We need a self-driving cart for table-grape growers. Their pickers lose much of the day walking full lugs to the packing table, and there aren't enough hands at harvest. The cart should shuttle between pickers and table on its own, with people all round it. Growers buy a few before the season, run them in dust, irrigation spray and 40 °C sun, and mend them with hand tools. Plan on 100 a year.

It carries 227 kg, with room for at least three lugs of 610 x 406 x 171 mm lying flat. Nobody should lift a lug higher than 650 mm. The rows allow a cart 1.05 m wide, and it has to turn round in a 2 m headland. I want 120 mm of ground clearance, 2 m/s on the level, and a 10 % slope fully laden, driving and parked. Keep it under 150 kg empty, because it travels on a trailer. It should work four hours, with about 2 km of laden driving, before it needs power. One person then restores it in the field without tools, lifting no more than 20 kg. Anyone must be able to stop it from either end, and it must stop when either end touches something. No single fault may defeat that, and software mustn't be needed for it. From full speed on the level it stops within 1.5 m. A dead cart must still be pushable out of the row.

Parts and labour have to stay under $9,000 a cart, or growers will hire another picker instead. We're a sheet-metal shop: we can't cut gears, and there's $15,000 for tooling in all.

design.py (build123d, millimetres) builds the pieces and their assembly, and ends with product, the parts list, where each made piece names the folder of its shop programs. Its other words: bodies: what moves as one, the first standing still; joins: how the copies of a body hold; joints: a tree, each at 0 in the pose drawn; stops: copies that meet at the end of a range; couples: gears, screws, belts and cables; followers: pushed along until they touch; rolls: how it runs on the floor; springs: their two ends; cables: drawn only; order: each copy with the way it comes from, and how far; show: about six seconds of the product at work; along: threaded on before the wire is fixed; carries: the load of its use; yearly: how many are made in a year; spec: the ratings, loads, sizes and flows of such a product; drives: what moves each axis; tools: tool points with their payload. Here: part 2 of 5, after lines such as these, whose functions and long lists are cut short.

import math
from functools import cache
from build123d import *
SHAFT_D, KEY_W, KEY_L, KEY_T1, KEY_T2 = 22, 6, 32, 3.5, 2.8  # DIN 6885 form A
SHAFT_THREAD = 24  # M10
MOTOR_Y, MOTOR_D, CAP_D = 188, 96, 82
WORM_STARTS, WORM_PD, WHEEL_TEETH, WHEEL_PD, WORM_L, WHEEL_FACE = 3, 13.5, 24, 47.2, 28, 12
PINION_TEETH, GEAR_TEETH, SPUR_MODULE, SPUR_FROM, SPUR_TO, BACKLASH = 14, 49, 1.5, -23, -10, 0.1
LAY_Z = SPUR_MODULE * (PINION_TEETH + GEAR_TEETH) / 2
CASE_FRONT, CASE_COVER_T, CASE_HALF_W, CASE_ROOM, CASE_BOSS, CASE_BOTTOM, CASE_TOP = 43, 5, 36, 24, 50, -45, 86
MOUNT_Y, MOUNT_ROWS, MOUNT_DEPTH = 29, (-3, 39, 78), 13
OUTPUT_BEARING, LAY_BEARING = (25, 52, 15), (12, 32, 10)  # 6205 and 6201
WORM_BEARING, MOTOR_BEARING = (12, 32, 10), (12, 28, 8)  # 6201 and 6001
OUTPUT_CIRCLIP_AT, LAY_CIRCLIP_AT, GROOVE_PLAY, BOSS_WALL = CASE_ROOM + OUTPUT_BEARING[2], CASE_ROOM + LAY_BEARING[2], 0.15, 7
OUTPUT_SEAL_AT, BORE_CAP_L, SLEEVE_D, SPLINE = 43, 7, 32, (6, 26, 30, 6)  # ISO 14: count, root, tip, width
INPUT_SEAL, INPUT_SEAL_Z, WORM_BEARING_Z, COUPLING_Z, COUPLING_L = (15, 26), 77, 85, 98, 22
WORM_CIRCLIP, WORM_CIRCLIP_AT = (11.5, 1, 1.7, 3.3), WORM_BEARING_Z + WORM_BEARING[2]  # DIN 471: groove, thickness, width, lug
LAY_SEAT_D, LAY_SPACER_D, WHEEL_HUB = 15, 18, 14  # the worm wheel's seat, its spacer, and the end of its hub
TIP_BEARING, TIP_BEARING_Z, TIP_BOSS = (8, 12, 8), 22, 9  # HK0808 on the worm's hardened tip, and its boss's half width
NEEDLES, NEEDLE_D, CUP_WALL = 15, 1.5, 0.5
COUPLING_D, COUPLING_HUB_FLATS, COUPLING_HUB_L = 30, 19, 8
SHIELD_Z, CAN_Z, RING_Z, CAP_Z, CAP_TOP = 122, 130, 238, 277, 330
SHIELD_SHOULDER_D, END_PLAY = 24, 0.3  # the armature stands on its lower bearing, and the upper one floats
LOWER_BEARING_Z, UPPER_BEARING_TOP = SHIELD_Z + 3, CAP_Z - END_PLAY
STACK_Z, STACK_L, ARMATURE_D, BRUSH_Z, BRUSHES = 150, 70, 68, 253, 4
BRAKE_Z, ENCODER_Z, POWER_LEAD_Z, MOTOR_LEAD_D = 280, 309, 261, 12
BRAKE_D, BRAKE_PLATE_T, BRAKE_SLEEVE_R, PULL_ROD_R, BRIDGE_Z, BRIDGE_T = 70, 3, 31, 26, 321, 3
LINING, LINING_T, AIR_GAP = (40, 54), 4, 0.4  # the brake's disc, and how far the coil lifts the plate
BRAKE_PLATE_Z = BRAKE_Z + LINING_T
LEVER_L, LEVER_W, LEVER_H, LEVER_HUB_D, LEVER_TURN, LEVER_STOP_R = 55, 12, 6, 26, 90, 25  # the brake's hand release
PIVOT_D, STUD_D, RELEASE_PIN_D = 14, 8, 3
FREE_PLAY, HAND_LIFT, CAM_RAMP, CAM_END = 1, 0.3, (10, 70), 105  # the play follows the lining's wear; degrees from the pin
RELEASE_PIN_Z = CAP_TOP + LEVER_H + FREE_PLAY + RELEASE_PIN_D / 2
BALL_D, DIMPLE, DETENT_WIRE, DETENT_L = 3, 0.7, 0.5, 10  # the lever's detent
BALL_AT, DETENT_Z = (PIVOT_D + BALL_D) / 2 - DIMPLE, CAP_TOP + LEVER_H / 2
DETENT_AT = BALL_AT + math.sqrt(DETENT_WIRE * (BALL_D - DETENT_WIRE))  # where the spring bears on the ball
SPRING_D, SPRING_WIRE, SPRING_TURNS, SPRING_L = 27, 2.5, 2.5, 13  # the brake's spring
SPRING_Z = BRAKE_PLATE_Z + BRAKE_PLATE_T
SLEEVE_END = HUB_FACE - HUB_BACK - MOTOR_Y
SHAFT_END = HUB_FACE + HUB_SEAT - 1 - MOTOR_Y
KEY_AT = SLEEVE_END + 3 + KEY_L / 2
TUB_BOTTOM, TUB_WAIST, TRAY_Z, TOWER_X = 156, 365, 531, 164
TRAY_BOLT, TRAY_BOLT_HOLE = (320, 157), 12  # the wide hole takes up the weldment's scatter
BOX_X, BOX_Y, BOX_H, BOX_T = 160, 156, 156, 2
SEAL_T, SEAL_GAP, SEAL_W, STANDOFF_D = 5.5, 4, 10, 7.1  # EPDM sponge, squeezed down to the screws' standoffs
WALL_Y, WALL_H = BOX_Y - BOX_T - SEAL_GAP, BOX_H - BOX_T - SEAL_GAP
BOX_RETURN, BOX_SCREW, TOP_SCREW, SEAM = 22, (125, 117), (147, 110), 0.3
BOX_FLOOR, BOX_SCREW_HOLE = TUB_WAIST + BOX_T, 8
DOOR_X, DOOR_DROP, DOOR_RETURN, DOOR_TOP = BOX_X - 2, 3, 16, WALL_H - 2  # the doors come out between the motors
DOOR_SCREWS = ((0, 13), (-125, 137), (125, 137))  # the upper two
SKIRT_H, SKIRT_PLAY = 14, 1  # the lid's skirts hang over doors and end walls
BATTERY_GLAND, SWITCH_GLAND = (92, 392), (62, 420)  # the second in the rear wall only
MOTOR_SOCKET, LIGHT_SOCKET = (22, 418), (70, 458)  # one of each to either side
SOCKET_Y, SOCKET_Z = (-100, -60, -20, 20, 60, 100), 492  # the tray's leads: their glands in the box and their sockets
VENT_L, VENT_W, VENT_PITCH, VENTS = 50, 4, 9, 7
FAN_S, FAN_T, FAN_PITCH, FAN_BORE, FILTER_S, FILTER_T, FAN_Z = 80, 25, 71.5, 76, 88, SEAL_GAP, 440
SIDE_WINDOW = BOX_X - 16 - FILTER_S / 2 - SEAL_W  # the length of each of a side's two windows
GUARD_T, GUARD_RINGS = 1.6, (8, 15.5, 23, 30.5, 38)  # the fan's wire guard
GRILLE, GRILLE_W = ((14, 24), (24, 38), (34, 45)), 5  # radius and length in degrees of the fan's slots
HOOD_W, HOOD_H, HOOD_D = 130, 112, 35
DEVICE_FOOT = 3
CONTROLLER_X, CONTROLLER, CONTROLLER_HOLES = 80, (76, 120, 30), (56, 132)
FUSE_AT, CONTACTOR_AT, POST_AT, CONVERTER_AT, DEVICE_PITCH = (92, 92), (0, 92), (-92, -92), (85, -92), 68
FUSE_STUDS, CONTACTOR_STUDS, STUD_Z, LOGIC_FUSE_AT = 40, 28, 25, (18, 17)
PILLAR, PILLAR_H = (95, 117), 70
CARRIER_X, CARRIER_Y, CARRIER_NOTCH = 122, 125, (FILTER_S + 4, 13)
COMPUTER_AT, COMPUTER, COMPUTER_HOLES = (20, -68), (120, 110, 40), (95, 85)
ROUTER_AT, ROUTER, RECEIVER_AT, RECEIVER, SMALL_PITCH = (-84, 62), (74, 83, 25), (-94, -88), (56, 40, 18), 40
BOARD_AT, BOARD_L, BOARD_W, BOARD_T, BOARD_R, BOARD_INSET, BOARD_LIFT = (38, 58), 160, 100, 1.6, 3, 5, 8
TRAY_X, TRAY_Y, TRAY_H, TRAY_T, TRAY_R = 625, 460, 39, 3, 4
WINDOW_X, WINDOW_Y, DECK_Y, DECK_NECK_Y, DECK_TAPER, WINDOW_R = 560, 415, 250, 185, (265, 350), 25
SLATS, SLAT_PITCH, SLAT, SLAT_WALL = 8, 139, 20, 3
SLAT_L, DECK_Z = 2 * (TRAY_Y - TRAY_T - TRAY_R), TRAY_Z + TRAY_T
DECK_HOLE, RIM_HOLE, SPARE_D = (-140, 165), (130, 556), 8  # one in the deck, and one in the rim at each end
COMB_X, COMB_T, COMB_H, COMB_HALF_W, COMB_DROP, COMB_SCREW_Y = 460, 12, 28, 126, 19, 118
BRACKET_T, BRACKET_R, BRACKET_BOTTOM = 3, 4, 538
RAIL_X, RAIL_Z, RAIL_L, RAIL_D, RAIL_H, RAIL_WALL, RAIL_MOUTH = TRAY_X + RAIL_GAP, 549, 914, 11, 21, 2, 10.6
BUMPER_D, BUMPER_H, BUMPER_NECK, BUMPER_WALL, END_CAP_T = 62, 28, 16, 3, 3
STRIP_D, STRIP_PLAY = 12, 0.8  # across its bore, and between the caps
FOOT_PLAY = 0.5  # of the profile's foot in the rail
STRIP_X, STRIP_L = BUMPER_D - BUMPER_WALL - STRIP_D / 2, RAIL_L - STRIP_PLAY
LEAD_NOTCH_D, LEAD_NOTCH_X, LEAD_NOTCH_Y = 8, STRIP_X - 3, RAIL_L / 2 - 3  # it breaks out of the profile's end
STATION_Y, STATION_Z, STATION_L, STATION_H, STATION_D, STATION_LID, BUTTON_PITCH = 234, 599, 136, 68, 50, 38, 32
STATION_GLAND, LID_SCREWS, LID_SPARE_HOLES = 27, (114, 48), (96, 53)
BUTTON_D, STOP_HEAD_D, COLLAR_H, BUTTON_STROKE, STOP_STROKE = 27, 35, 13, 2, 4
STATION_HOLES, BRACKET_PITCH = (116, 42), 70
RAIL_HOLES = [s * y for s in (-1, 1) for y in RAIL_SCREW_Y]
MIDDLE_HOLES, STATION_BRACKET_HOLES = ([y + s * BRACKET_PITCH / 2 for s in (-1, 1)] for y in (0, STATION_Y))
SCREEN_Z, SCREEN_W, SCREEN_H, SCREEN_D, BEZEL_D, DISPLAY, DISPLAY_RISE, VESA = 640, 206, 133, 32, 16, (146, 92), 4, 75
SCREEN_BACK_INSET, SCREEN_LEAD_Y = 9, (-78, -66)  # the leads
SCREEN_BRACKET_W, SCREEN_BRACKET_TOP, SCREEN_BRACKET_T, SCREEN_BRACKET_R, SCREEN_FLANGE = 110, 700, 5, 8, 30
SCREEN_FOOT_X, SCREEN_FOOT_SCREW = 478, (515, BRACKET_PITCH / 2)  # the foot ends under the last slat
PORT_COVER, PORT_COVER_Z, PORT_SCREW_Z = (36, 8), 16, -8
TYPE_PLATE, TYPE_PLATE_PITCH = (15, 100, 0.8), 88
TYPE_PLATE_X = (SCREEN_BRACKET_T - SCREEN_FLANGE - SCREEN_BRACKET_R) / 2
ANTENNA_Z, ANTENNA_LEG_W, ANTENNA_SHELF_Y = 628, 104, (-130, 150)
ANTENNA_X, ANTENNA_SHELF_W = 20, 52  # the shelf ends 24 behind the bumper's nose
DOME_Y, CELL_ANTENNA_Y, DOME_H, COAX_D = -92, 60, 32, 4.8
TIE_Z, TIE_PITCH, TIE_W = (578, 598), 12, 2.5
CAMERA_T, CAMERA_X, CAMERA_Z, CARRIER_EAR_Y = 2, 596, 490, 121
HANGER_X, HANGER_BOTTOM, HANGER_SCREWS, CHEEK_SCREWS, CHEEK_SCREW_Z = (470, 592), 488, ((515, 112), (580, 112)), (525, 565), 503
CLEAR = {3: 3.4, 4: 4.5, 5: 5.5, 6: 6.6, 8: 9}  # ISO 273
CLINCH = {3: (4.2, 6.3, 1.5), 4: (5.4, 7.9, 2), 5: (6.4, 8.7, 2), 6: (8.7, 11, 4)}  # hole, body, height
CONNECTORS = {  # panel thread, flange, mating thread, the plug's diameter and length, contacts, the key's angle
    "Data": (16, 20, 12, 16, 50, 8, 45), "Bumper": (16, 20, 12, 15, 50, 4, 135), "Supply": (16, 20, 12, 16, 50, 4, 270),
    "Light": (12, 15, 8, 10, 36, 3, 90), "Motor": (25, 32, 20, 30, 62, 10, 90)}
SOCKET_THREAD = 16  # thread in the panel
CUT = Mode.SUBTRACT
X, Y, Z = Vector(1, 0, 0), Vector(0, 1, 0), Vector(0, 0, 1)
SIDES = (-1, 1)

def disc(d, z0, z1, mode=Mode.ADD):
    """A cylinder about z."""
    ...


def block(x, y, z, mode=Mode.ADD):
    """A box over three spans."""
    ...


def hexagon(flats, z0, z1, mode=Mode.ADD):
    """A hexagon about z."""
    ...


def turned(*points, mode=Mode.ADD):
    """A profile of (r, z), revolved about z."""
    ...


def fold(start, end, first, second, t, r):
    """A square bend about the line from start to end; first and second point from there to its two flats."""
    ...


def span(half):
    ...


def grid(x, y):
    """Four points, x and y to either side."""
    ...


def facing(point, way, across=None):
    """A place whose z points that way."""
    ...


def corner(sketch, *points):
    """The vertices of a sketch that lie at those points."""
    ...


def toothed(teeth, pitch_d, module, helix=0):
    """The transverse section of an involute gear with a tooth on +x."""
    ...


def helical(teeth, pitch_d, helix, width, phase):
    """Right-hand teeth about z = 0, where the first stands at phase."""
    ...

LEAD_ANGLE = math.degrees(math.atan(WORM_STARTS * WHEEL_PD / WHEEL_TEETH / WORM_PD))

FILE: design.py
@cache
def make_gear_cover():
    with BuildPart() as cover:
        with BuildSketch(Plane.YZ.offset(CASE_FRONT)):
            with Locations((0, (CASE_TOP + CASE_BOTTOM) / 2)):
                RectangleRounded(2 * CASE_HALF_W, CASE_TOP - CASE_BOTTOM, 4)
            with Locations(*[(s * MOUNT_Y, z) for s in SIDES for z in MOUNT_ROWS]):
                Circle(CLEAR[6] / 2, mode=CUT)
        extrude(amount=CASE_COVER_T)
    return cover.part


@cache
def outer_ring(bore, outside, wide):
    """With its balls and seals."""
    track, ball = (bore + outside) / 4, (outside - bore) * 0.14
    with BuildPart() as ring:
        disc(outside, 0, wide)
        disc(2 * track + 1.2 * ball, 0.7, wide - 0.7, CUT)
        disc(2 * track - 1.2 * ball + 0.2, 0, wide, CUT)
        with Locations((0, 0, wide / 2)):
            with PolarLocations(track, 7):
                Sphere(ball)
    return ring.part


@cache
def inner_ring(bore, outside, wide):
    track, ball = (bore + outside) / 4, (outside - bore) * 0.14
    with BuildPart() as ring:
        disc(2 * track - 1.2 * ball, 0, wide)
        disc(bore, 0, wide, CUT)
        with Locations((0, 0, wide / 2)):
            Torus(track, ball + 0.05, mode=CUT)
    return ring.part


def make_output_bearing_outer():
    return outer_ring(*OUTPUT_BEARING)


def make_output_bearing_inner():
    return inner_ring(*OUTPUT_BEARING)


def make_pinion_bearing_outer():
    return outer_ring(*LAY_BEARING)


def make_pinion_bearing_inner():
    return inner_ring(*LAY_BEARING)


def make_worm_bearing_outer():
    return outer_ring(*WORM_BEARING)


def make_worm_bearing_inner():
    return inner_ring(*WORM_BEARING)


@cache
def make_tip_bearing_cup():
    bore, outside, wide = TIP_BEARING
    with BuildPart() as cup:
        disc(outside, 0, wide)
        fillet(cup.edges().filter_by(GeomType.CIRCLE), 0.8 * CUP_WALL)
        disc(outside - 2 * CUP_WALL, CUP_WALL, wide - CUP_WALL, CUT)
        disc(bore + 0.4 * NEEDLE_D, 0, wide, CUT)  # the lips keep the cage in
    return cup.part


@cache
def make_tip_bearing_needles():
    """With their cage."""
    bore, _, wide = TIP_BEARING
    track, end = bore + NEEDLE_D, CUP_WALL + 0.1
    with BuildPart() as needles:
        disc(track + 0.5 * NEEDLE_D, end, wide - end)
        disc(track - 0.4 * NEEDLE_D, 0, wide, CUT)
        with PolarLocations(track / 2, NEEDLES):
            disc(NEEDLE_D - 0.02, end + 0.5, wide - end - 0.5)
    return needles.part


def make_motor_bearing_outer():
    return outer_ring(*MOTOR_BEARING)


def make_motor_bearing_inner():
    return inner_ring(*MOTOR_BEARING)


def lip_seal(shaft, outside):
    """Drawn free: the lip and the rubber jacket are squeezed when it is fitted."""
    a, b = shaft / 2, outside / 2 + 0.25
    with BuildPart() as seal:
        turned((b, 0), (b, 7), (a + 0.6, 7), (a - 0.4, 1.5), (a + 2, 0.5), (a + 2, 5.5), (b - 1.7, 5.5), (b - 1.7, 0))
    return seal.part


@cache
def make_output_seal():
    return lip_seal(SLEEVE_D, OUTPUT_BEARING[1])


@cache
def make_input_seal():
    return lip_seal(*INPUT_SEAL)


@cache
def circlip(groove, thick, wide, gap):
    """DIN 472, as it lies in its groove."""
    with BuildPart() as ring:
        with BuildSketch():
            Circle(groove / 2)
            with Locations((0, -0.2 * wide)):
                Circle(groove / 2 - 0.8 * wide, mode=CUT)
            with Locations((0, 0.8 * wide - groove / 2)):
                RectangleRounded(gap + 2 * wide, 1.2 * wide, 0.3 * wide)
                with GridLocations(gap + wide, 0, 2, 1):
                    Circle(wide / 4, mode=CUT)
            Rectangle(gap, groove, align=(Align.CENTER, Align.MAX), mode=CUT)
            Circle(groove / 2, mode=Mode.INTERSECT)
        extrude(amount=thick)
    return ring.part


@cache
def make_worm_shaft_circlip():
    """DIN 471, as it lies in its groove."""
    groove, thick, wide, lug = WORM_CIRCLIP
    with BuildPart() as ring:
        with BuildSketch():
            with Locations((0, 0.2 * wide)):
                Circle(groove / 2 + 0.8 * wide)
            with Locations((0, -groove / 2)):
                RectangleRounded(2 * lug, 1.6 * lug, 0.3 * lug)
                with Locations((0, -0.3 * lug)), GridLocations(1.1 * lug, 0, 2, 1):
                    Circle(lug / 5, mode=CUT)
            Rectangle(0.2 * lug, groove, align=(Align.CENTER, Align.MAX), mode=CUT)
            Circle(groove / 2, mode=CUT)
        extrude(amount=thick)
    return ring.part


@cache
def bore_cap(d):
    with BuildPart() as cap:
        disc(d, CASE_BOSS - BORE_CAP_L, CASE_BOSS)
        disc(d - 3, 0, CASE_BOSS - 1.5, CUT)
    return cap.part


def splines(z0, z1, mode=Mode.ADD):
    count, root, tip, wide = SPLINE
    with BuildSketch(Plane.XY.offset(z0)) as section:
        with PolarLocations(0, count // 2, angular_range=180):
            Rectangle(2 * tip, wide)
        Circle(tip / 2, mode=Mode.INTERSECT)
        Circle(root / 2)
    extrude(section.sketch, z1 - z0, Z, mode=mode)


@cache
def make_output_shaft():
    """Its collar lies between the gear and the outer bearing; the hub's bolt clamps hub, sleeve and inner ring against it."""
    journal = OUTPUT_BEARING[0]
    with BuildPart() as shaft:
        with BuildSketch(Plane.XZ) as profile:
            Polygon((0, -OUTPUT_CIRCLIP_AT), (journal / 2, -OUTPUT_CIRCLIP_AT), (journal / 2, SLEEVE_END - 1.5),
                    (SHAFT_D / 2 - 0.01, SLEEVE_END - 1.5), (SHAFT_D / 2 - 0.01, SHAFT_END), (0, SHAFT_END), align=None)
            fillet(corner(profile, (SHAFT_D / 2 - 0.01, SLEEVE_END - 1.5)), 1.2)
            chamfer(corner(profile, (journal / 2, -OUTPUT_CIRCLIP_AT), (SHAFT_D / 2 - 0.01, SHAFT_END)), 0.8)
        revolve(axis=Axis.Z)
        splines(-CASE_ROOM, SPUR_TO)
        disc(SLEEVE_D, SPUR_TO, CASE_ROOM)
        with BuildSketch(Plane.YZ.offset(SHAFT_D / 2 - KEY_T1)):
            with Locations((0, KEY_AT)):
                SlotOverall(KEY_L, KEY_W, rotation=90)
        extrude(amount=KEY_W, mode=CUT)
        disc(10, SHAFT_END - SHAFT_THREAD, SHAFT_END, CUT)  # M10
    return shaft.part


@cache
def make_output_gear():
    """Held on its splines between the shaft's collar and the inner bearing."""
    teeth = toothed(GEAR_TEETH, GEAR_TEETH * SPUR_MODULE, SPUR_MODULE)
    with BuildPart() as gear:
        extrude(Pos(0, 0, SPUR_FROM) * Rot(0, 0, -90) * teeth, SPUR_TO - SPUR_FROM, Z)
        disc(SLEEVE_D + 1, -CASE_ROOM, SPUR_FROM)
        splines(-CASE_ROOM, SPUR_TO, CUT)
    return gear.part


@cache
def make_seal_sleeve():
    with BuildPart() as sleeve:
        disc(SLEEVE_D, OUTPUT_CIRCLIP_AT, SLEEVE_END)
        disc(OUTPUT_BEARING[0], 0, SLEEVE_END, CUT)
    return sleeve.part


@cache
def make_pinion_shaft():
    teeth = toothed(PINION_TEETH, PINION_TEETH * SPUR_MODULE, SPUR_MODULE)
    with BuildPart() as pinion:
        extrude(Pos(0, 0, SPUR_FROM) * Rot(0, 0, -90) * teeth, SPUR_TO - SPUR_FROM, Z)
        disc(LAY_BEARING[0], *span(LAY_CIRCLIP_AT))
        disc(LAY_SEAT_D, *span(CASE_ROOM))
        disc(17, SPUR_TO, -WHEEL_FACE / 2)
        block((5, 9.5), span(2.5), (-WHEEL_FACE / 2, WHEEL_FACE))  # key
    return pinion.part


@cache
def make_worm_wheel():
    teeth = helical(WHEEL_TEETH, WHEEL_PD, LEAD_ANGLE, WHEEL_FACE, 0)
    with BuildPart() as wheel:
        add(teeth)
        disc(26, 0, WHEEL_HUB)
        disc(LAY_SEAT_D, -WHEEL_FACE, WHEEL_HUB, CUT)
        block((5, 9.5), span(2.5), (-WHEEL_FACE, WHEEL_HUB), CUT)
    return wheel.part


@cache
def make_worm_wheel_spacer():
    """Holds the wheel on its shoulder, and leads its thrust, 560 N at the peak, into the bearing's inner ring."""
    with BuildPart() as spacer:
        disc(LAY_SPACER_D, WHEEL_HUB, CASE_ROOM)
        disc(LAY_SEAT_D, WHEEL_HUB, CASE_ROOM, CUT)
    return spacer.part


@cache
def make_worm():
    """Its bearing sits between the seal's journal and a circlip, and takes the thrust both ways: 1090 N at the peak."""
    groove, thick = WORM_CIRCLIP[:2]
    threads = helical(WORM_STARTS, WORM_PD, 90 - LEAD_ANGLE, WORM_L, 180)
    with BuildPart() as worm:
        add(Pos(0, 0, LAY_Z) * threads)
        disc(TIP_BEARING[0], LAY_Z - WORM_L + 3, LAY_Z - WORM_L / 2)
        disc(10, LAY_Z + WORM_L / 2, INPUT_SEAL_Z - 4)
        disc(INPUT_SEAL[0], INPUT_SEAL_Z - 4, WORM_BEARING_Z)
        disc(WORM_BEARING[0], WORM_BEARING_Z, COUPLING_Z + COUPLING_HUB_L)
        disc(WORM_BEARING[0], WORM_CIRCLIP_AT, WORM_CIRCLIP_AT + thick + GROOVE_PLAY, CUT)
        disc(groove, WORM_BEARING_Z, COUPLING_Z)
        block((5, 7), span(7), (COUPLING_Z, COUPLING_Z + COUPLING_HUB_L), CUT)
    return worm.part


COUPLING_HUBS = [Pos(0, 0, z) for z in (COUPLING_Z, COUPLING_Z + COUPLING_L - COUPLING_HUB_L)]


@cache
def make_motor_coupling():
    """The rubber, vulcanised onto a steel hub at each end."""
    with BuildPart() as coupling:
        disc(COUPLING_D, COUPLING_Z, COUPLING_Z + COUPLING_L)
        with Locations(*COUPLING_HUBS):
            hexagon(COUPLING_HUB_FLATS, 0, COUPLING_HUB_L, CUT)
    return coupling.part


@cache
def make_coupling_hub():
    """It slides onto the flat of the worm or of the armature."""
    with BuildPart() as hub:
        hexagon(COUPLING_HUB_FLATS, 0, COUPLING_HUB_L)
        disc(WORM_BEARING[0], 0, COUPLING_HUB_L, CUT)
        block((5, 7), span(4), (0, COUPLING_HUB_L))
    return hub.part


@cache
def make_armature():
    with BuildPart() as armature:
        disc(ARMATURE_D, STACK_Z, STACK_Z + STACK_L)
        with PolarLocations(ARMATURE_D / 2, 12):
            block(span(12), span(3), (STACK_Z, STACK_Z + STACK_L), CUT)
        disc(MOTOR_BEARING[0], COUPLING_Z + COUPLING_L - COUPLING_HUB_L, CAP_Z)
        disc(15, LOWER_BEARING_Z + MOTOR_BEARING[2], UPPER_BEARING_TOP - MOTOR_BEARING[2])
        disc(8, CAP_Z, ENCODER_Z - 2)
        block((3, 5), span(5), (CAP_Z, ENCODER_Z), CUT)  # flat for the brake's disc
        block((5, 7), span(7), (COUPLING_Z, COUPLING_Z + COUPLING_L), CUT)
    return armature.part


@cache
def make_armature_winding():
    with BuildPart() as winding:
        with Locations((0, 0, STACK_Z - 13), (0, 0, STACK_Z + STACK_L)):
            disc(ARMATURE_D - 4, 0, 13)
            disc(30, 0, 13, CUT)
        fillet(winding.edges().group_by(Axis.Z)[0] + winding.edges().group_by(Axis.Z)[-1], 6)
        with PolarLocations(ARMATURE_D / 2, 12):
            block((-12, -2.5), span(3), (STACK_Z, STACK_Z + STACK_L))
    return winding.part


@cache
def make_commutator():
    with BuildPart() as commutator:
        disc(32, BRUSH_Z - 14, BRUSH_Z + 11)
        with PolarLocations(16, 24):
            block(span(1), span(0.3), span(CAP_Z), CUT)
        disc(15, 0, CAP_Z, CUT)
    return commutator.part


@cache
def make_motor_shield():
    with BuildPart() as shield:
        disc(MOTOR_D, SHIELD_Z, CAN_Z)
        disc(MOTOR_D - 8, CAN_Z, CAN_Z + 3)
        disc(MOTOR_BEARING[1], LOWER_BEARING_Z, CAN_Z + 3, CUT)
        disc(SHIELD_SHOULDER_D, SHIELD_Z, LOWER_BEARING_Z, CUT)
    return shield.part


@cache
def make_motor_can():
    with BuildPart() as can:
        disc(MOTOR_D, CAN_Z, RING_Z)
        disc(MOTOR_D - 8, CAN_Z, RING_Z, CUT)
    return can.part


@cache
def make_motor_magnets():
    """Four poles in their cage."""
    with BuildPart() as magnets:
        disc(MOTOR_D - 8, STACK_Z - 3, STACK_Z + STACK_L + 3)
        disc(ARMATURE_D + 2, 0, RING_Z, CUT)
        with PolarLocations(ARMATURE_D / 2, BRUSHES, 45):
            block(span(15), span(8), (STACK_Z - 1, RING_Z), CUT)
    return magnets.part


@cache
def make_brush_ring():
    """One lead for motor, brake and encoder leaves toward +x."""
    with BuildPart() as ring:
        disc(MOTOR_D, RING_Z, CAP_Z)
        chamfer(ring.edges().sort_by(Axis.Z)[-1], 1.5)
        disc(MOTOR_D - 12, RING_Z, CAP_Z - MOTOR_BEARING[2], CUT)
        disc(MOTOR_BEARING[1], RING_Z, CAP_Z, CUT)
        with Locations(*[Rot(0, 0, 45 + 360 / BRUSHES * k) * facing((0, 0, BRUSH_Z), X) for k in range(BRUSHES)]):
            disc(20, MOTOR_D / 2 - 10, MOTOR_D / 2, CUT)
        with Locations(facing((0, 0, POWER_LEAD_Z), X)):
            disc(MOTOR_LEAD_D + 0.5, MOTOR_D / 2 - 3, MOTOR_D / 2, CUT)
    return ring.part


@cache
def make_brush():
    """Carbon, holder and screw cap; z points away from the commutator."""
    with BuildPart() as brush:
        block(span(6), span(3), (16.02, 22))
        block(span(7.5), span(4.5), (19, MOTOR_D / 2 - 8))
        disc(20, MOTOR_D / 2 - 9, MOTOR_D / 2)
        disc(14, MOTOR_D / 2 - 1, MOTOR_D / 2, CUT)
        block(span(0.8), span(6), (MOTOR_D / 2 - 2.5, MOTOR_D / 2), CUT)
    return brush.part


@cache
def make_brake_coil():
    """Friction flange, three sleeves and coil."""
    with BuildPart() as brake:
        disc(BRAKE_D, CAP_Z, BRAKE_Z)
        with PolarLocations(BRAKE_SLEEVE_R, 3):
            disc(6, BRAKE_Z, SPRING_Z + AIR_GAP)
        disc(BRAKE_D, SPRING_Z + AIR_GAP, ENCODER_Z - 6)
        disc(24, CAP_Z, ENCODER_Z, CUT)
        disc(SPRING_D + SPRING_WIRE + 1, SPRING_Z, SPRING_Z + SPRING_L, CUT)
        with PolarLocations(PULL_ROD_R, 2, 90):
            disc(4.4, SPRING_Z, ENCODER_Z, CUT)
    return brake.part


@cache
def make_brake_plate():
    """The coil lifts it off the disc; so does the lever, by a cross pin, a stud, a bridge and two rods."""
    with BuildPart() as plate:
        disc(BRAKE_D, BRAKE_PLATE_Z, SPRING_Z)
        disc(20, BRAKE_PLATE_Z, SPRING_Z, CUT)
        with PolarLocations(BRAKE_SLEEVE_R, 3):
            disc(6.2, BRAKE_PLATE_Z, SPRING_Z, CUT)
        with PolarLocations(PULL_ROD_R, 2, 90):
            disc(4, SPRING_Z, BRIDGE_Z)
        with BuildSketch(Plane.XY.offset(BRIDGE_Z)):
            SlotCenterToCenter(2 * PULL_ROD_R, 12, rotation=90)
        extrude(amount=BRIDGE_T)
        disc(STUD_D, BRIDGE_Z, RELEASE_PIN_Z + RELEASE_PIN_D)
        with Locations(facing((0, 0, RELEASE_PIN_Z), Y)):
            disc(RELEASE_PIN_D, *span(STUD_D), CUT)
    return plate.part


@cache
def make_release_pin():
    """With the brake on it stands clear of the lever, so the spring's whole force goes through the lining."""
    with BuildPart() as pin:
        with Locations(facing((0, 0, RELEASE_PIN_Z), Y)):
            disc(RELEASE_PIN_D, *span(LEVER_HUB_D / 2 - 1))
    return pin.part


@cache
def make_brake_spring():
    """Drawn fitted, 13 long; it is 26 long when free, and presses the plate on the disc with 100 N."""
    rise = SPRING_L - SPRING_WIRE
    with BuildPart() as spring:
        with BuildLine() as coil:
            Helix(rise / SPRING_TURNS, rise, SPRING_D / 2, (0, 0, SPRING_Z + SPRING_WIRE / 2))
        with BuildSketch(Plane(coil.line @ 0, z_dir=coil.line % 0)):
            Circle(SPRING_WIRE / 2)
        sweep(is_frenet=True)
    return spring.part


@cache
def make_brake_lever():  # its seal, and the switch that reports it, are left out
    """A face cam with an arm. A quarter turn clockwise takes up the play and lifts the pin onto the cam's flat."""
    (start, crest), bore, foot = CAM_RAMP, PIVOT_D + 0.2, CAP_TOP + LEVER_H / 2
    with BuildPart() as cam:
        for share in (0, 0.25, 0.5, 0.75, 1):
            with BuildSketch(Plane.XZ.rotated((0, 0, start + share * (crest - start)))) as section:
                with Locations((bore / 2 + 0.5, foot)):
                    Rectangle((LEVER_HUB_D - bore) / 2 - 1, LEVER_H / 2 + share * (FREE_PLAY + HAND_LIFT), align=Align.MIN)
        loft()
        revolve(section.sketch, Axis.Z, CAM_END - crest)
    with BuildPart() as lever:
        disc(LEVER_HUB_D, CAP_TOP, CAP_TOP + LEVER_H)
        with BuildSketch(Plane.XY.offset(CAP_TOP + 0.5)):
            SlotOverall(LEVER_L, LEVER_W, align=(Align.MAX, Align.CENTER))
        extrude(amount=LEVER_H - 1)
        with PolarLocations(0, 2, 90):
            add(cam.part)
        disc(bore, CAP_TOP, CAP_TOP + LEVER_H, CUT)
        with Locations(facing((0, 0, DETENT_Z), -X)):
            disc(BALL_D + 0.1, 0, DETENT_AT + DETENT_L, CUT)
    return lever.part


@cache
def make_detent_ball():
    with BuildPart() as ball:
        with Locations((-BALL_AT, 0, DETENT_Z)):
            Sphere(BALL_D / 2)
    return ball.part


@cache
def make_detent_spring():
    """Ten turns, drawn fitted, 10 long; it is 12.5 long when free, and presses the ball into its dimple with 10 N."""
    with BuildPart() as spring:
        disc(BALL_D, 0, DETENT_L)
        disc(BALL_D - 2 * DETENT_WIRE, 0, DETENT_L, CUT)
    return spring.part


@cache
def make_brake_disc():
    """It slides on the shaft's flat, and is clamped between flange and plate: 2 x 100 N x 0.36 x 23.7 mm = 1.7 N m."""
    with BuildPart() as brake:
        disc(LINING[1], BRAKE_Z, BRAKE_PLATE_Z)
        disc(LINING[0], BRAKE_Z, BRAKE_PLATE_Z, CUT)
        disc(LINING[0], BRAKE_Z + 1, BRAKE_PLATE_Z - 1)
        disc(16, BRAKE_Z, BRAKE_Z + 10)
        disc(8, BRAKE_Z, BRAKE_Z + 10, CUT)
        block((3, 5), span(4), (BRAKE_Z, BRAKE_Z + 10))
    return brake.part


@cache
def make_encoder_magnet():
    with BuildPart() as magnet:
        disc(16, ENCODER_Z - 8, ENCODER_Z)
        disc(8, ENCODER_Z - 8, ENCODER_Z - 2, CUT)
    return magnet.part


@cache
def make_encoder_head():
    with BuildPart() as head:
        disc(40, ENCODER_Z - 6, BRIDGE_Z - 2)
        disc(26, ENCODER_Z - 6, ENCODER_Z + 1, CUT)
    return head.part


@cache
def make_motor_cap():
    beside = math.degrees(math.asin((LEVER_W / 2 + 2) / LEVER_STOP_R))
    with BuildPart() as cap:
        disc(CAP_D, CAP_Z, CAP_TOP)
        fillet(cap.edges().sort_by(Axis.Z)[-1], 8)
        with Locations(*[facing((0, s * CAP_D / 2, CAP_Z + 8), s * Y) for s in SIDES]):
            disc(6, -1, 1.5)  # its screws' heads
        disc(CAP_D - 5, CAP_Z, CAP_TOP - 4, CUT)
        disc(PIVOT_D, CAP_TOP, CAP_TOP + LEVER_H)  # the lever turns on it
        disc(STUD_D + 0.2, CAP_Z, CAP_TOP + LEVER_H, CUT)
        with Locations(*[Rot(0, 0, turn) * Pos(-BALL_AT, 0, DETENT_Z) for turn in (0, -LEVER_TURN)]):
            Sphere(BALL_D / 2, mode=CUT)  # a dimple for each end of its turn
        with Locations(*[Rot(0, 0, turn) * Pos(-LEVER_STOP_R, 0, CAP_TOP) for turn in (beside, -LEVER_TURN - beside)]):
            disc(4, 0, 4)  # the lever's stops
    return cap.part


# ---------------------------------------------------------------- electronics box

def wall_holes(end):
    """(y, z, thread) in the end wall toward +x (1) or -x (-1), seen from its own end."""
    pairs = [(s * y, z, CONNECTORS[kind][0]) for kind, (y, z) in (("Motor", MOTOR_SOCKET), ("Light", LIGHT_SOCKET)) for s in SIDES]
    return [(*BATTERY_GLAND, 16), *pairs, *[(y, SOCKET_Z, SOCKET_THREAD) for y in SOCKET_Y], *[(*SWITCH_GLAND, 12)] * (end < 0)]


def about(centre, points):
    return [(centre[0] + x, centre[1] + y) for x, y in points]


FLOOR_SCREWS = [*[p for s in SIDES for p in about((s * CONTROLLER_X, 0), grid(CONTROLLER_HOLES[0] / 2, CONTROLLER_HOLES[1] / 2))],
                *[(x + s * DEVICE_PITCH / 2, y) for x, y in (FUSE_AT, CONTACTOR_AT, POST_AT, CONVERTER_AT) for s in SIDES]]
CARRIER_SCREWS = [*about(COMPUTER_AT, grid(COMPUTER_HOLES[0] / 2, COMPUTER_HOLES[1] / 2)),
                  *[(x + s * SMALL_PITCH / 2, y) for x, y in (ROUTER_AT, RECEIVER_AT) for s in SIDES]]
BOARD_HOLES = [(k * (BOARD_L / 2 - BOARD_INSET), s * (BOARD_W / 2 - BOARD_INSET)) for k in (-1, 0, 1) for s in SIDES]
FAN_SCREWS = grid(FAN_PITCH / 2, FAN_PITCH / 2)


def side_openings(middle):
    """A side's two windows, and between them the opening that is given."""
    with Locations((0, FAN_Z - TUB_WAIST)):
        add(middle, mode=CUT)
        with GridLocations(FILTER_S + 2 * SEAL_W + SIDE_WINDOW, 0, 2, 1):
            RectangleRounded(SIDE_WINDOW, FILTER_S, 8, mode=CUT)


@cache
def make_box_base():  # the sides are welded in, with seams and corners tight and dressed; the beads are left out
    """Origin: the middle of the underside."""
    t, b = BOX_T, 2 * BOX_T
    x, y = BOX_X - b, WALL_Y - b
    with BuildPart() as base:
        with BuildSketch():
            Rectangle(2 * x, 2 * WALL_Y)
            with Locations(*grid(*BOX_SCREW)):
                Circle(BOX_SCREW_HOLE / 2, mode=CUT)
            with Locations(*FLOOR_SCREWS, *FAN_SCREWS, *grid(*PILLAR)):
                Circle(CLINCH[4][0] / 2, mode=CUT)
            with GridLocations(0, VENT_PITCH, 1, VENTS):
                SlotOverall(VENT_L, VENT_W, mode=CUT)  # the air leaves into the tub, through a filter
        extrude(amount=t)
        for s in SIDES:
            fold((s * x, -WALL_Y, b), (s * x, WALL_Y, b), s * X, -Z, t, t)
            with BuildSketch(Plane.YZ.offset(s * (BOX_X - t))):
                with Locations((0, WALL_H / 2)):
                    Rectangle(2 * WALL_Y, WALL_H - 2 * b)
                for at, z, d in wall_holes(s):
                    with Locations((s * at, z - TUB_WAIST)):
                        Circle(d / 2 + 0.1, mode=CUT)
            extrude(amount=s * t)
            fold((s * x, -y, WALL_H - b), (s * x, y, WALL_H - b), s * X, Z, t, t)
            with BuildSketch(Plane.XY.offset(WALL_H - t)):
                with Locations((s * x, 0)):
                    Trapezoid(2 * y, BOX_RETURN - b, 45, rotation=90 * s, align=(Align.CENTER, Align.MIN))
                with Locations(*[(s * TOP_SCREW[0], k * TOP_SCREW[1]) for k in SIDES]):
                    Circle(STANDOFF_D / 2, mode=CUT)
            extrude(amount=t)
    return base.part

@cache
def make_box_side():
    """Origin: on the outer face, at the middle of the box's underside; z points into the box."""
    t, b = BOX_T, 2 * BOX_T
    x = BOX_X - b - SEAM
    with BuildSketch() as fan:
        Circle(FAN_BORE / 2)
        with Locations(*FAN_SCREWS):
            Circle(CLEAR[4] / 2)
    with BuildPart() as side:
        with BuildSketch() as wall:
            with Locations((0, t)):
                Rectangle(2 * (BOX_X - t), WALL_H - b - t, align=(Align.CENTER, Align.MIN))
            fillet(wall.vertices().group_by(Axis.Y)[0], t)
            side_openings(fan.sketch)
            with Locations(*DOOR_SCREWS):
                Circle(STANDOFF_D / 2, mode=CUT)
        extrude(amount=t)
        fold((-x, WALL_H - b, b), (x, WALL_H - b, b), -Z, Y, t, t)
        with BuildSketch(Plane.XZ.offset(-WALL_H)):
            with Locations((0, b)):
                Trapezoid(2 * x, BOX_RETURN - b, 45, align=(Align.CENTER, Align.MIN))
        extrude(amount=t)
    return side.part


@cache
def make_door_gasket():
    """Origin as the side's. The fan's filter lies in its middle opening."""
    with BuildSketch() as middle:
        RectangleRounded(FILTER_S, FILTER_S, 4)
    with BuildPart() as gasket:
        with BuildSketch():
            with Locations((0, FAN_Z - TUB_WAIST)):
                RectangleRounded(FILTER_S + 2 * SIDE_WINDOW + 4 * SEAL_W, FILTER_S + 2 * SEAL_W, 8 + SEAL_W)
            side_openings(middle.sketch)
        extrude(amount=-SEAL_T)
    return gasket.part


@cache
def make_lid_gasket():
    with BuildPart() as gasket:
        with BuildSketch():
            RectangleRounded(2 * (BOX_X - 2 * BOX_T), 2 * (WALL_Y - 2 * BOX_T), 8)
            RectangleRounded(2 * (BOX_X - BOX_RETURN), 2 * (WALL_Y - BOX_RETURN), 4, mode=CUT)
            with Locations(*grid(*TOP_SCREW)):
                Circle(STANDOFF_D / 2, mode=CUT)
        extrude(amount=SEAL_T)
    return gasket.part


def pan(x, y, deep, edges):
    """A plate of the box's sheet, its top at z = 0, with skirts at those edges; x and y reach to their outsides."""
    t, b = BOX_T, 2 * BOX_T
    with BuildSketch() as plate:
        Rectangle(2 * (x - b), 2 * (y - b))
        with Locations(*grid(x - b, y - b)):
            Rectangle(2 * t, 2 * t, mode=CUT)
    extrude(plate.sketch, t, -Z)
    for out in edges:
        along, (reach, long) = Z.cross(out), (x, y) if out.X else (y, x)
        middle = out * (reach - b) - Z * b
        fold(middle - along * (long - b - t), middle + along * (long - b - t), out, Z, t, t)
        with Locations(facing(out * reach, out, along)):
            block(span(long - t - SEAM), (-deep, -b), (-t, 0))


@cache
def make_box_lid():
    """Origin: the middle of the top. The corners' reliefs lie outside the gasket."""
    with BuildPart() as lid:
        pan(BOX_X + SKIRT_PLAY + BOX_T, BOX_Y + SKIRT_PLAY + BOX_T, SKIRT_H, (X, Y, -X, -Y))
        with Locations(*grid(*TOP_SCREW)):
            disc(CLEAR[4], -BOX_T, 0, CUT)
    return lid.part


@cache
def make_box_door():
    """Origin: on the outer face, at the middle of the box's underside; z points into the box."""
    t, b = BOX_T, 2 * BOX_T
    with BuildPart() as door:
        with BuildSketch() as face:
            with Locations((0, b - DOOR_DROP)):
                Rectangle(2 * DOOR_X, DOOR_TOP + DOOR_DROP - b, align=(Align.CENTER, Align.MIN))
            fillet(face.vertices().group_by(Axis.Y)[-1], 3)
            with Locations(*DOOR_SCREWS):
                Circle(CLEAR[4] / 2, mode=CUT)
        extrude(amount=t)
        fold((-DOOR_X, b - DOOR_DROP, b), (DOOR_X, b - DOOR_DROP, b), -Z, -Y, t, t)  # stiffens the edge against the gasket
        block(span(DOOR_X), (-DOOR_DROP, t - DOOR_DROP), (b, DOOR_RETURN))
    return door.part


@cache
def make_fan_door():
    plain = make_box_door()
    with BuildPart() as door:
        add(plain)
        with Locations((0, FAN_Z - TUB_WAIST)):
            disc(FAN_BORE, 0, BOX_T, CUT)
    return door.part


@cache
def make_fan_hood():
    """Origin: the middle of the grille; y points up. Spray that passes the slots falls out of the open underside."""
    with BuildPart() as hood:
        pan(HOOD_W / 2, HOOD_H / 2, HOOD_D, (X, Y, -X))
        with BuildSketch():
            for r, angle in GRILLE:
                with PolarLocations(0, 6):
                    SlotArc(Edge.make_circle(r, start_angle=0, end_angle=angle), GRILLE_W)
        extrude(amount=-BOX_T, mode=CUT)
    return hood.part


@cache
def make_carrier_plate():
    """The leads pass round its edges."""
    with BuildPart() as carrier:
        with BuildSketch():
            RectangleRounded(2 * CARRIER_X, 2 * CARRIER_Y, 6)
            with Locations((0, CARRIER_Y)):
                RectangleRounded(CARRIER_NOTCH[0], 2 * CARRIER_NOTCH[1], 5, mode=CUT)  # clears the fan
            with Locations(*grid(*PILLAR), *CARRIER_SCREWS):
                Circle(CLEAR[4] / 2, mode=CUT)
            with Locations(*about(BOARD_AT, BOARD_HOLES)):
                Circle(CLINCH[3][0] / 2, mode=CUT)
        extrude(amount=BOX_T)
    return carrier.part


@cache
def make_safety_board():
    with BuildPart() as board:
        with BuildSketch():
            RectangleRounded(BOARD_L, BOARD_W, BOARD_R)
            with Locations(*BOARD_HOLES):
                Circle(1.6, mode=CUT)
        extrude(amount=BOARD_T)
    return board.part


@cache
def make_motor_controller():
    """Motor terminals toward +x, supply terminals toward -x."""
    long, wide, high = CONTROLLER
    with BuildPart() as controller:
        with BuildSketch():
            RectangleRounded(long, CONTROLLER_HOLES[1] + 12, 4)
            with GridLocations(*CONTROLLER_HOLES, 2, 2):
                Circle(CLEAR[4] / 2, mode=CUT)
        extrude(amount=DEVICE_FOOT)
        block(span(long / 2), span(wide / 2), (0, high))
        with GridLocations(0, 7, 1, 9):
            block(span(long / 2 - 14), span(2), (high - 12, high), CUT)
    return controller.part


def footed(wide):
    """The foot that the small power parts share."""
    with BuildSketch() as foot:
        RectangleRounded(DEVICE_PITCH + 12, wide, 5)
        with GridLocations(DEVICE_PITCH, 0, 2, 1):
            Circle(CLEAR[4] / 2, mode=CUT)
    extrude(foot.sketch, DEVICE_FOOT, Z)


@cache
def make_main_fuse():
    with BuildPart() as fuse:
        footed(26)
        block(span(28), span(13), (0, STUD_Z - 8))
        block(span(FUSE_STUDS / 2), span(6), (STUD_Z - 8, STUD_Z - 6))
        block(span(9), span(8), (STUD_Z - 8, STUD_Z))
        with GridLocations(FUSE_STUDS, 0, 2, 1):
            hexagon(13, STUD_Z - 8, STUD_Z + 5)
    return fuse.part


@cache
def make_logic_fuse():
    """The block's branch way, on the input stud's bar."""
    with BuildPart() as fuse:
        with Locations(LOGIC_FUSE_AT):
            block(span(8), span(4), (0, STUD_Z - 8))
            block(span(5.5), span(2), (STUD_Z - 8, STUD_Z))
    return fuse.part


@cache
def make_contactor():
    with BuildPart() as contactor:
        footed(34)
        with BuildSketch():
            SlotOverall(54, 34)
        extrude(amount=STUD_Z + 13)
        with GridLocations(CONTACTOR_STUDS, 0, 2, 1):
            hexagon(13, STUD_Z + 13, STUD_Z + 30)
    return contactor.part


@cache
def make_bus_post():
    with BuildPart() as post:
        footed(26)
        block(span(28), span(13), (0, STUD_Z - 10))
        block(span(27), span(8), (STUD_Z - 10, STUD_Z - 6))
        with GridLocations(FUSE_STUDS, 0, 2, 1):
            hexagon(13, STUD_Z - 6, STUD_Z + 5)
    return post.part


@cache
def make_converter():
    with BuildPart() as converter:
        footed(36)
        block(span(28), span(18), (0, 30))
        with GridLocations(0, 6, 1, 5):
            block(span(28), span(1.5), (22, 30), CUT)
    return converter.part


def cased(size, holes, fins=0):
    """A unit in a closed case, with M4 threads in its underside."""
    long, wide, high = size
    with BuildPart() as unit:
        with BuildSketch():
            RectangleRounded(long, wide, 4)
        extrude(amount=high)
        with Locations(*holes):
            disc(4, 0, 10, CUT)
        if fins:
            with GridLocations((long - 12) / fins, 0, fins, 1):
                block(span(2.5), span(wide / 2), (high - 8, high), CUT)
        else:
            chamfer(unit.edges().group_by(Axis.Z)[-1], 2)
    return unit.part


COMPUTER_THREADS, SMALL_THREADS = grid(COMPUTER_HOLES[0] / 2, COMPUTER_HOLES[1] / 2), [(s * SMALL_PITCH / 2, 0) for s in SIDES]


@cache
def make_computer():
    return cased(COMPUTER, COMPUTER_THREADS, 13)


@cache
def make_router():
    return cased(ROUTER, SMALL_THREADS)


@cache
def make_satellite_receiver():
    return cased(RECEIVER, SMALL_THREADS)


@cache
def make_fan_frame():
    with BuildPart() as frame:
        with BuildSketch():
            RectangleRounded(FAN_S, FAN_S, 4)
            Circle(FAN_BORE / 2, mode=CUT)
            with GridLocations(FAN_PITCH, FAN_PITCH, 2, 2):
                Circle(2.15, mode=CUT)
        extrude(amount=FAN_T)
        disc(35, FAN_T - 3, FAN_T)
        with PolarLocations(0, 2, angular_range=180):
            block(span(FAN_S / 2), span(2), (FAN_T - 3, FAN_T))
    return frame.part


@cache
def make_fan_rotor():
    with BuildPart() as rotor:
        disc(35, 1, FAN_T - 3)
        with PolarLocations(25, 7):
            with Locations(Location((0, 0, FAN_T / 2 - 1), (45, 0, 0))):
                Box(22, 20, 1.2)
    return rotor.part


@cache
def make_fan_guard():
    """Keeps fingers and leads out of the blades."""
    with BuildPart() as guard:
        with BuildSketch():
            for r in reversed(GUARD_RINGS):
                Circle(r + GUARD_T / 2)
                Circle(r - GUARD_T / 2, mode=CUT)
            for s in SIDES:
                Rectangle(math.sqrt(2) * FAN_PITCH, GUARD_T, rotation=45 * s)
            with GridLocations(FAN_PITCH, FAN_PITCH, 2, 2):
                Circle(CLEAR[4] / 2 + GUARD_T)
                Circle(CLEAR[4] / 2, mode=CUT)
        extrude(amount=GUARD_T)
    return guard.part


@cache
def filter_cassette(size, hole):
    """A frame with a mat in it."""
    with BuildPart() as cassette:
        with BuildSketch():
            RectangleRounded(size, size, 4)
            with Locations(*FAN_SCREWS):
                Circle(hole / 2, mode=CUT)
        extrude(amount=FILTER_T)
        disc(FAN_BORE, 0, 1, CUT)
        with GridLocations(9, 0, 6, 1):
            block(span(3), span(24), (0, FILTER_T), CUT)
    return cassette.part


# ---------------------------------------------------------------- tray and what it carries

SCREEN_FOOT_HOLES = [(SCREEN_FOOT_SCREW[0], s * SCREEN_FOOT_SCREW[1]) for s in SIDES]


@cache
def make_tray_pan():  # the rim's corners are welded shut and dressed when the slats go in; the beads are left out
    """Origin: the middle of the underside."""
    t, b = TRAY_T, TRAY_T + TRAY_R
    x, y = TRAY_X - b, TRAY_Y - b
    half = [(DECK_TAPER[0], DECK_Y), (DECK_TAPER[1], DECK_NECK_Y), (WINDOW_X, DECK_NECK_Y), (WINDOW_X, WINDOW_Y)]  # of a window
    with BuildPart() as pan:
        with BuildSketch():
            Rectangle(2 * x, 2 * y)
            with Locations(*grid(x, y)):
                Rectangle(2 * t, 2 * t, mode=CUT)
            for s in SIDES:
                with BuildSketch(mode=CUT) as window:
                    Polygon(*[(-s * u, s * v) for u, v in reversed(half)], *[(s * u, s * v) for u, v in half], align=None)
                    fillet(window.vertices(), WINDOW_R)
            for points, d in ((grid(*TRAY_BOLT), TRAY_BOLT_HOLE), ([DECK_HOLE], SPARE_D), (grid(COMB_X, COMB_SCREW_Y), CLEAR[4]),
                              ([*[p for at in HANGER_SCREWS for p in grid(*at)], *SCREEN_FOOT_HOLES], CLEAR[5])):
                with Locations(*points):
                    Circle(d / 2, mode=CUT)
        extrude(amount=t)
        for s in SIDES:
            fold((t - x, s * y, b), (x - t, s * y, b), s * Y, -Z, t, TRAY_R)
            block(span(TRAY_X), (s * (TRAY_Y - t), s * TRAY_Y), (b, TRAY_H))
            fold((s * x, t - y, b), (s * x, y - t, b), s * X, -Z, t, TRAY_R)
            block((s * (TRAY_X - t), s * TRAY_X), span(TRAY_Y - t - 0.4), (b, TRAY_H))
            with Locations(*[facing((s * TRAY_X, s * at, RAIL_Z - TRAY_Z), s * X)
                             for at in (*RAIL_HOLES, *MIDDLE_HOLES, *STATION_BRACKET_HOLES)]):
                disc(CLEAR[5], -t, 0, CUT)
            with Locations(facing((s * TRAY_X, s * RIM_HOLE[0], RIM_HOLE[1] - TRAY_Z), s * X)):
                disc(SPARE_D, -t, 0, CUT)
    return pan.part


@cache
def make_slat():
    with BuildPart() as slat:
        with BuildSketch():
            RectangleRounded(SLAT, SLAT, 1)
            Rectangle(SLAT - 2 * SLAT_WALL, SLAT - 2 * SLAT_WALL, mode=CUT)
        extrude(amount=SLAT_L / 2, both=True)
    return slat.part


def rail_section():
    """x from the rail's back."""
    with BuildSketch() as section:
        RectangleRounded(RAIL_D, RAIL_H, 0.8, align=(Align.MIN, Align.CENTER))
        with Locations((RAIL_D / 2, 0)):
            Rectangle(RAIL_D - 2 * RAIL_WALL, RAIL_H - 2 * RAIL_WALL, mode=CUT)
        with Locations((RAIL_D, 0)):
            Rectangle(RAIL_D, RAIL_MOUTH, mode=CUT)
    return section.sketch


@cache
def make_bumper_rail():
    section = rail_section()
    with BuildPart() as rail:
        extrude(section, RAIL_L / 2, both=True)
        with Locations(*[facing((0, 0, -y), X) for y in RAIL_HOLES]):
            disc(CLEAR[5], 0, RAIL_WALL, CUT)
    return rail.part


def bumper_outline():
    r = BUMPER_H / 2
    with BuildSketch() as outline:
        with BuildLine():
            Polyline((BUMPER_D - r, r), (BUMPER_NECK, r), (BUMPER_NECK - 2, r - 4), (BUMPER_NECK - 2, 4 - r), (BUMPER_NECK, -r),
                     (BUMPER_D - r, -r))
            ThreePointArc((BUMPER_D - r, -r), (BUMPER_D, 0), (BUMPER_D - r, r))
        make_face()
    return outline.sketch


def bumper_section():
    """The foot slides in the rail and hangs behind its lips; the strip lies in the nose, and the chamber behind it takes the overtravel."""
    outline = bumper_outline()
    with BuildSketch() as section:
        add(outline)
        with Locations(((RAIL_D + FOOT_PLAY) / 2, 0)):
            RectangleRounded(RAIL_D - 2 * RAIL_WALL - FOOT_PLAY, RAIL_H - 2 * (RAIL_WALL + FOOT_PLAY), 1)
        with Locations((RAIL_D, 0)):
            Rectangle(BUMPER_NECK - 6, RAIL_MOUTH - 2 * FOOT_PLAY)
        with Locations((RAIL_WALL, 0)):
            Rectangle(7, 11, mode=CUT)
        with Locations((STRIP_X, 0)):
            Circle((STRIP_D + STRIP_PLAY) / 2, mode=CUT)
        with Locations((BUMPER_NECK + 2, 0)):
            RectangleRounded(STRIP_X - STRIP_D / 2 - BUMPER_NECK - 4, BUMPER_H - 2 * BUMPER_WALL, 3, align=(Align.MIN, Align.CENTER),
                             mode=CUT)
    return section.sketch


@cache
def make_bumper_profile():
    section = bumper_section()
    with BuildPart() as bumper:
        extrude(section, RAIL_L / 2, both=True)
        with Locations(facing((LEAD_NOTCH_X, 0, -LEAD_NOTCH_Y), -Y)):
            disc(LEAD_NOTCH_D, 0, BUMPER_H, CUT)  # for the strip's lead; open to the end until the cap closes it
    return bumper.part


@cache
def make_bumper_end_cap():
    """It covers the rail's end too, and so keeps the profile from sliding."""
    outline = bumper_outline()
    with BuildPart() as cap:
        with BuildSketch():
            add(outline)
            RectangleRounded(RAIL_D, RAIL_H, 1, align=(Align.MIN, Align.CENTER))
            Rectangle(BUMPER_NECK, RAIL_MOUTH, align=(Align.MIN, Align.CENTER))
        extrude(amount=END_CAP_T)
    return cap.part


@cache
def make_contact_strip():
    """Its length includes the moulded terminations. The lead leaves the last one sideways, and enters the profile's open notch as the
    strip goes home, so neither lead nor plug passes the bore."""
    with BuildPart() as strip:
        disc(STRIP_D, *span(STRIP_L / 2))
    return strip.part


def bracket_holes(d):
    """The two holes by which a bracket is screwed to the tray's rim, from inside."""
    with GridLocations(BRACKET_PITCH, 0, 2, 1):
        Circle(d / 2, mode=CUT)


@cache
def make_screen_bracket():
    """Origin: between its screws, on the face against the rim. It bears a lug that slides against it; its foot, under deck and camera
    hanger, spares the rim the moment: 6 J give 750 N, 240 MPa here and 100 in the tray."""
    t, r, b, top = SCREEN_BRACKET_T, SCREEN_BRACKET_R, SCREEN_BRACKET_T + SCREEN_BRACKET_R, SCREEN_BRACKET_TOP - RAIL_Z
    low = TRAY_Z - CAMERA_T - RAIL_Z
    with BuildPart() as bracket:
        with BuildSketch(Plane.YZ):
            with Locations((0, low + r)):
                Rectangle(SCREEN_BRACKET_W, top - b - low - r, align=(Align.CENTER, Align.MIN))
            bracket_holes(5)  # M5
            with Locations((0, SCREEN_Z - RAIL_Z)):
                with GridLocations(VESA, VESA, 2, 2):
                    Circle(CLEAR[5] / 2, mode=CUT)  # VESA 75
        extrude(amount=t)
        fold((t - b, -SCREEN_BRACKET_W / 2, top - b), (t - b, SCREEN_BRACKET_W / 2, top - b), X, Z, t, SCREEN_BRACKET_R)
        with BuildSketch(Plane.XY.offset(top)) as flange:
            with Locations((t - b, 0)):
                Rectangle(SCREEN_FLANGE - b, SCREEN_BRACKET_W, align=(Align.MAX, Align.CENTER))
            fillet(flange.vertices().group_by(Axis.X)[0], 5)
            with Locations(*[(TYPE_PLATE_X, s * TYPE_PLATE_PITCH / 2) for s in SIDES]):
                Circle(1.5, mode=CUT)  # M3
        extrude(amount=-t)
        fold((-r, -SCREEN_BRACKET_W / 2, low + r), (-r, SCREEN_BRACKET_W / 2, low + r), X, -Z, t, r)
        with BuildSketch(Plane.XY.offset(low)) as foot:
            with Locations((-r, 0)):
                Rectangle(TRAY_X - r - SCREEN_FOOT_X, SCREEN_BRACKET_W, align=(Align.MAX, Align.CENTER))
            fillet(foot.vertices().group_by(Axis.X)[0], 5)
            with Locations(*[(x - TRAY_X, y) for x, y in SCREEN_FOOT_HOLES]):
                Circle(2.5, mode=CUT)  # M5
        extrude(amount=-t)
    return bracket.part


@cache
def make_type_plate():
    with BuildPart() as plate:
        with BuildSketch():
            RectangleRounded(*TYPE_PLATE[:2], 2)
            with GridLocations(0, TYPE_PLATE_PITCH, 1, 2):
                Circle(CLEAR[3] / 2, mode=CUT)
        extrude(amount=TYPE_PLATE[2])
    return plate.part


@cache
def make_screen():
    """Origin: the middle of its back; it faces +z."""
    with BuildPart() as screen:
        with BuildSketch():
            RectangleRounded(SCREEN_W - 2 * SCREEN_BACK_INSET, SCREEN_H - 2 * SCREEN_BACK_INSET, 3)
        extrude(amount=SCREEN_D - BEZEL_D)
        with BuildSketch(Plane.XY.offset(SCREEN_D - BEZEL_D)):
            RectangleRounded(SCREEN_W, SCREEN_H, 3)
        extrude(amount=BEZEL_D)
        chamfer(screen.edges().group_by(Axis.Z)[-1], 1)
        with Locations((0, DISPLAY_RISE, SCREEN_D)):
            Box(*DISPLAY, 6, mode=CUT)
        with Locations((SCREEN_W / 2 - 11, 0)):
            block(span(6), span(18), (SCREEN_D - 0.6, SCREEN_D), CUT)
            with GridLocations(0, 17, 1, 2):
                disc(8, SCREEN_D - 0.6, SCREEN_D + 0.6)  # brightness keys
        with Locations(facing((SCREEN_BACK_INSET - SCREEN_W / 2, 0, (SCREEN_D - BEZEL_D) / 2), -X, Y)):
            with Locations((PORT_COVER_Z, 0)):
                Box(PORT_COVER[0] + 1.5, PORT_COVER[1] + 1.5, 3, mode=CUT)
                Box(*PORT_COVER, 3)  # the cover of its side ports
            with Locations((PORT_SCREW_Z, 0)):
                disc(5, 0, 1.5)  # the cover's screw
                hexagon(2, 0.3, 1.5, CUT)
            with Locations((PORT_SCREW_Z - PORT_COVER[0] / 2 - 6, 0)):
                Box(PORT_COVER[0], 2, 3, mode=CUT)  # card slot
        with Locations((DISPLAY[0] / 2, 9 - SCREEN_H / 2)):
            disc(5, SCREEN_D - 1.5, SCREEN_D, CUT)  # light sensor
        with GridLocations(VESA, VESA, 2, 2):
            disc(4, 0, 10, CUT)  # M4
    return screen.part


@cache
def make_screen_glass():
    with BuildPart() as glass:
        with Locations((0, DISPLAY_RISE, SCREEN_D - 2.25)):
            Box(*DISPLAY, 1.5)
    return glass.part


@cache
def make_station_bracket():
    """Origin: between its screws, on the face against the rim."""
    high = STATION_Z + STATION_H / 2 - BRACKET_BOTTOM
    with BuildPart() as bracket:
        with BuildSketch():
            with Locations((0, BRACKET_BOTTOM - RAIL_Z)):
                RectangleRounded(STATION_L + 4, high, 6, align=(Align.CENTER, Align.MIN))
            bracket_holes(CLINCH[5][0])
            with Locations((0, STATION_Z - RAIL_Z)):
                with GridLocations(*STATION_HOLES, 2, 2):
                    Circle(CLEAR[4] / 2, mode=CUT)
        extrude(amount=BRACKET_T)
    return bracket.part


@cache
def make_station_box():
    """Origin: the middle of its back; it faces +z."""
    high = STATION_D - STATION_LID
    with BuildPart() as box:
        with BuildSketch():
            RectangleRounded(STATION_L, STATION_H, 9)
        extrude(amount=high)
        with BuildSketch(Plane.XY.offset(2.5)):
            RectangleRounded(STATION_L - 5, STATION_H - 5, 6.5)
        extrude(amount=high, mode=CUT)
        with GridLocations(*STATION_HOLES, 2, 2):
            disc(10, 0, 12)
            disc(4, 0, 10, CUT)  # M4
    return box.part


@cache
def make_station_lid():
    low = STATION_D - STATION_LID
    with BuildPart() as lid:
        with BuildSketch(Plane.XY.offset(low)):
            RectangleRounded(STATION_L, STATION_H, 9)
        extrude(amount=STATION_LID)
        fillet(lid.edges().group_by(Axis.Z)[-1], 5)
        with BuildSketch(Plane.XY.offset(low)):
            RectangleRounded(STATION_L - 5, STATION_H - 5, 6.5)
        extrude(amount=STATION_LID - 6, mode=CUT)
        with BuildSketch(Plane.XY.offset(STATION_D)):
            SlotCenterToCenter(2 * BUTTON_PITCH, 38)
        extrude(amount=-2, mode=CUT)
        with GridLocations(BUTTON_PITCH, 0, 3, 1):
            disc(22, low, STATION_D, CUT)  # 22 mm operators
        with GridLocations(*LID_SCREWS, 2, 2):
            disc(7, STATION_D - 4, STATION_D, CUT)
        with GridLocations(*LID_SPARE_HOLES, 2, 2):
            disc(4.5, STATION_D - 4, STATION_D, CUT)
        with Locations(facing((STATION_L / 2, 0, STATION_GLAND + 2), X)):
            disc(22, -0.8, 0, CUT)  # the second entry's knock-out
        with Locations(facing((-STATION_L / 2, 0, STATION_GLAND), -X)):
            disc(22, -9, 0)
            disc(16, -9, 0, CUT)  # M16 x 1.5
    return lid.part


@cache
def make_station_lid_screw():  # its head alone
    with BuildPart() as screw:
        disc(6, 0, 2.4)
        fillet(screw.edges().sort_by(Axis.Z)[-1], 1)
        with PolarLocations(0, 2, angular_range=180):
            block(span(1.6), span(0.3), (1.2, 2.4), CUT)
    return screw.part


@cache
def make_button_body():
    """Collar, barrel and contact block of a 22 mm operator; z = 0 on the lid."""
    with BuildPart() as body:
        disc(22, -8, 0)
        block(span(10), span(18), (-40, -8))
        disc(28, 0, COLLAR_H)
        disc(23, 2, COLLAR_H, CUT)
    return body.part


@cache
def make_button_cap():
    under = COLLAR_H + BUTTON_STROKE
    with BuildPart() as cap:
        disc(22.9, 2 + BUTTON_STROKE, under)
        disc(BUTTON_D, under, under + 3)
        fillet(cap.edges().sort_by(Axis.Z)[-1], 1.5)
    return cap.part


@cache
def make_stop_head():
    """It passes the start button with 1 mm to spare."""
    under, r = COLLAR_H + STOP_STROKE, STOP_HEAD_D / 2
    with BuildPart() as head:
        turned((0, 2 + STOP_STROKE), (11.45, 2 + STOP_STROKE), (11.45, under), (r - 1, under), (r, 34), (r - 2, 36.5), (0, 38))
    return head.part


@cache
def make_antenna_bracket():
    """Origin: between its screws, on the face against the rim."""
    t, b, top = BRACKET_T, BRACKET_T + BRACKET_R, ANTENNA_Z - RAIL_Z
    with BuildPart() as bracket:
        with BuildSketch(Plane.YZ) as web:
            with Locations((0, BRACKET_BOTTOM - RAIL_Z)):
                Rectangle(ANTENNA_LEG_W, ANTENNA_Z - BRACKET_BOTTOM - b, align=(Align.CENTER, Align.MIN))
            fillet(web.vertices().group_by(Axis.Y)[0], 5)
            bracket_holes(CLINCH[5][0])
            with Locations(*[(s * TIE_PITCH / 2, z - RAIL_Z) for z in TIE_Z for s in SIDES]):
                Circle(2, mode=CUT)
        extrude(amount=t)
        fold((b, -ANTENNA_LEG_W / 2, top - b), (b, ANTENNA_LEG_W / 2, top - b), -X, Z, t, BRACKET_R)
        with BuildSketch(Plane.XY.offset(top)):
            with Locations((ANTENNA_X, sum(ANTENNA_SHELF_Y) / 2)):
                RectangleRounded(ANTENNA_SHELF_W, ANTENNA_SHELF_Y[1] - ANTENNA_SHELF_Y[0], 16)
            with Locations((b, 0)):
                Rectangle(ANTENNA_X, ANTENNA_LEG_W + 2 * t, align=(Align.MAX, Align.CENTER), mode=CUT)
                with GridLocations(0, ANTENNA_LEG_W + t, 1, 2):
                    SlotCenterToCenter(t, t, mode=CUT)  # reliefs
            with Locations((ANTENNA_X, DOME_Y), (ANTENNA_X, CELL_ANTENNA_Y)):
                Circle(6.2, mode=CUT)  # M12 studs
                Rectangle(ANTENNA_SHELF_W, COAX_D + 1, align=(Align.MIN, Align.CENTER), mode=CUT)  # the lead is laid in
        extrude(amount=-t)
    return bracket.part


@cache
def make_cable_tie():  # its head is left out
    """Origin: on the leg's back. It goes through the leg and round both leads."""
    long, wide = BRACKET_T + COAX_D, TIE_PITCH - 1
    with BuildPart() as tie:
        with BuildSketch():
            with Locations((long / 2, 0)):
                RectangleRounded(long + 2, wide + 2, 1.5)
                RectangleRounded(long, wide, 0.5, mode=CUT)
        extrude(amount=TIE_W / 2, both=True)
    return tie.part
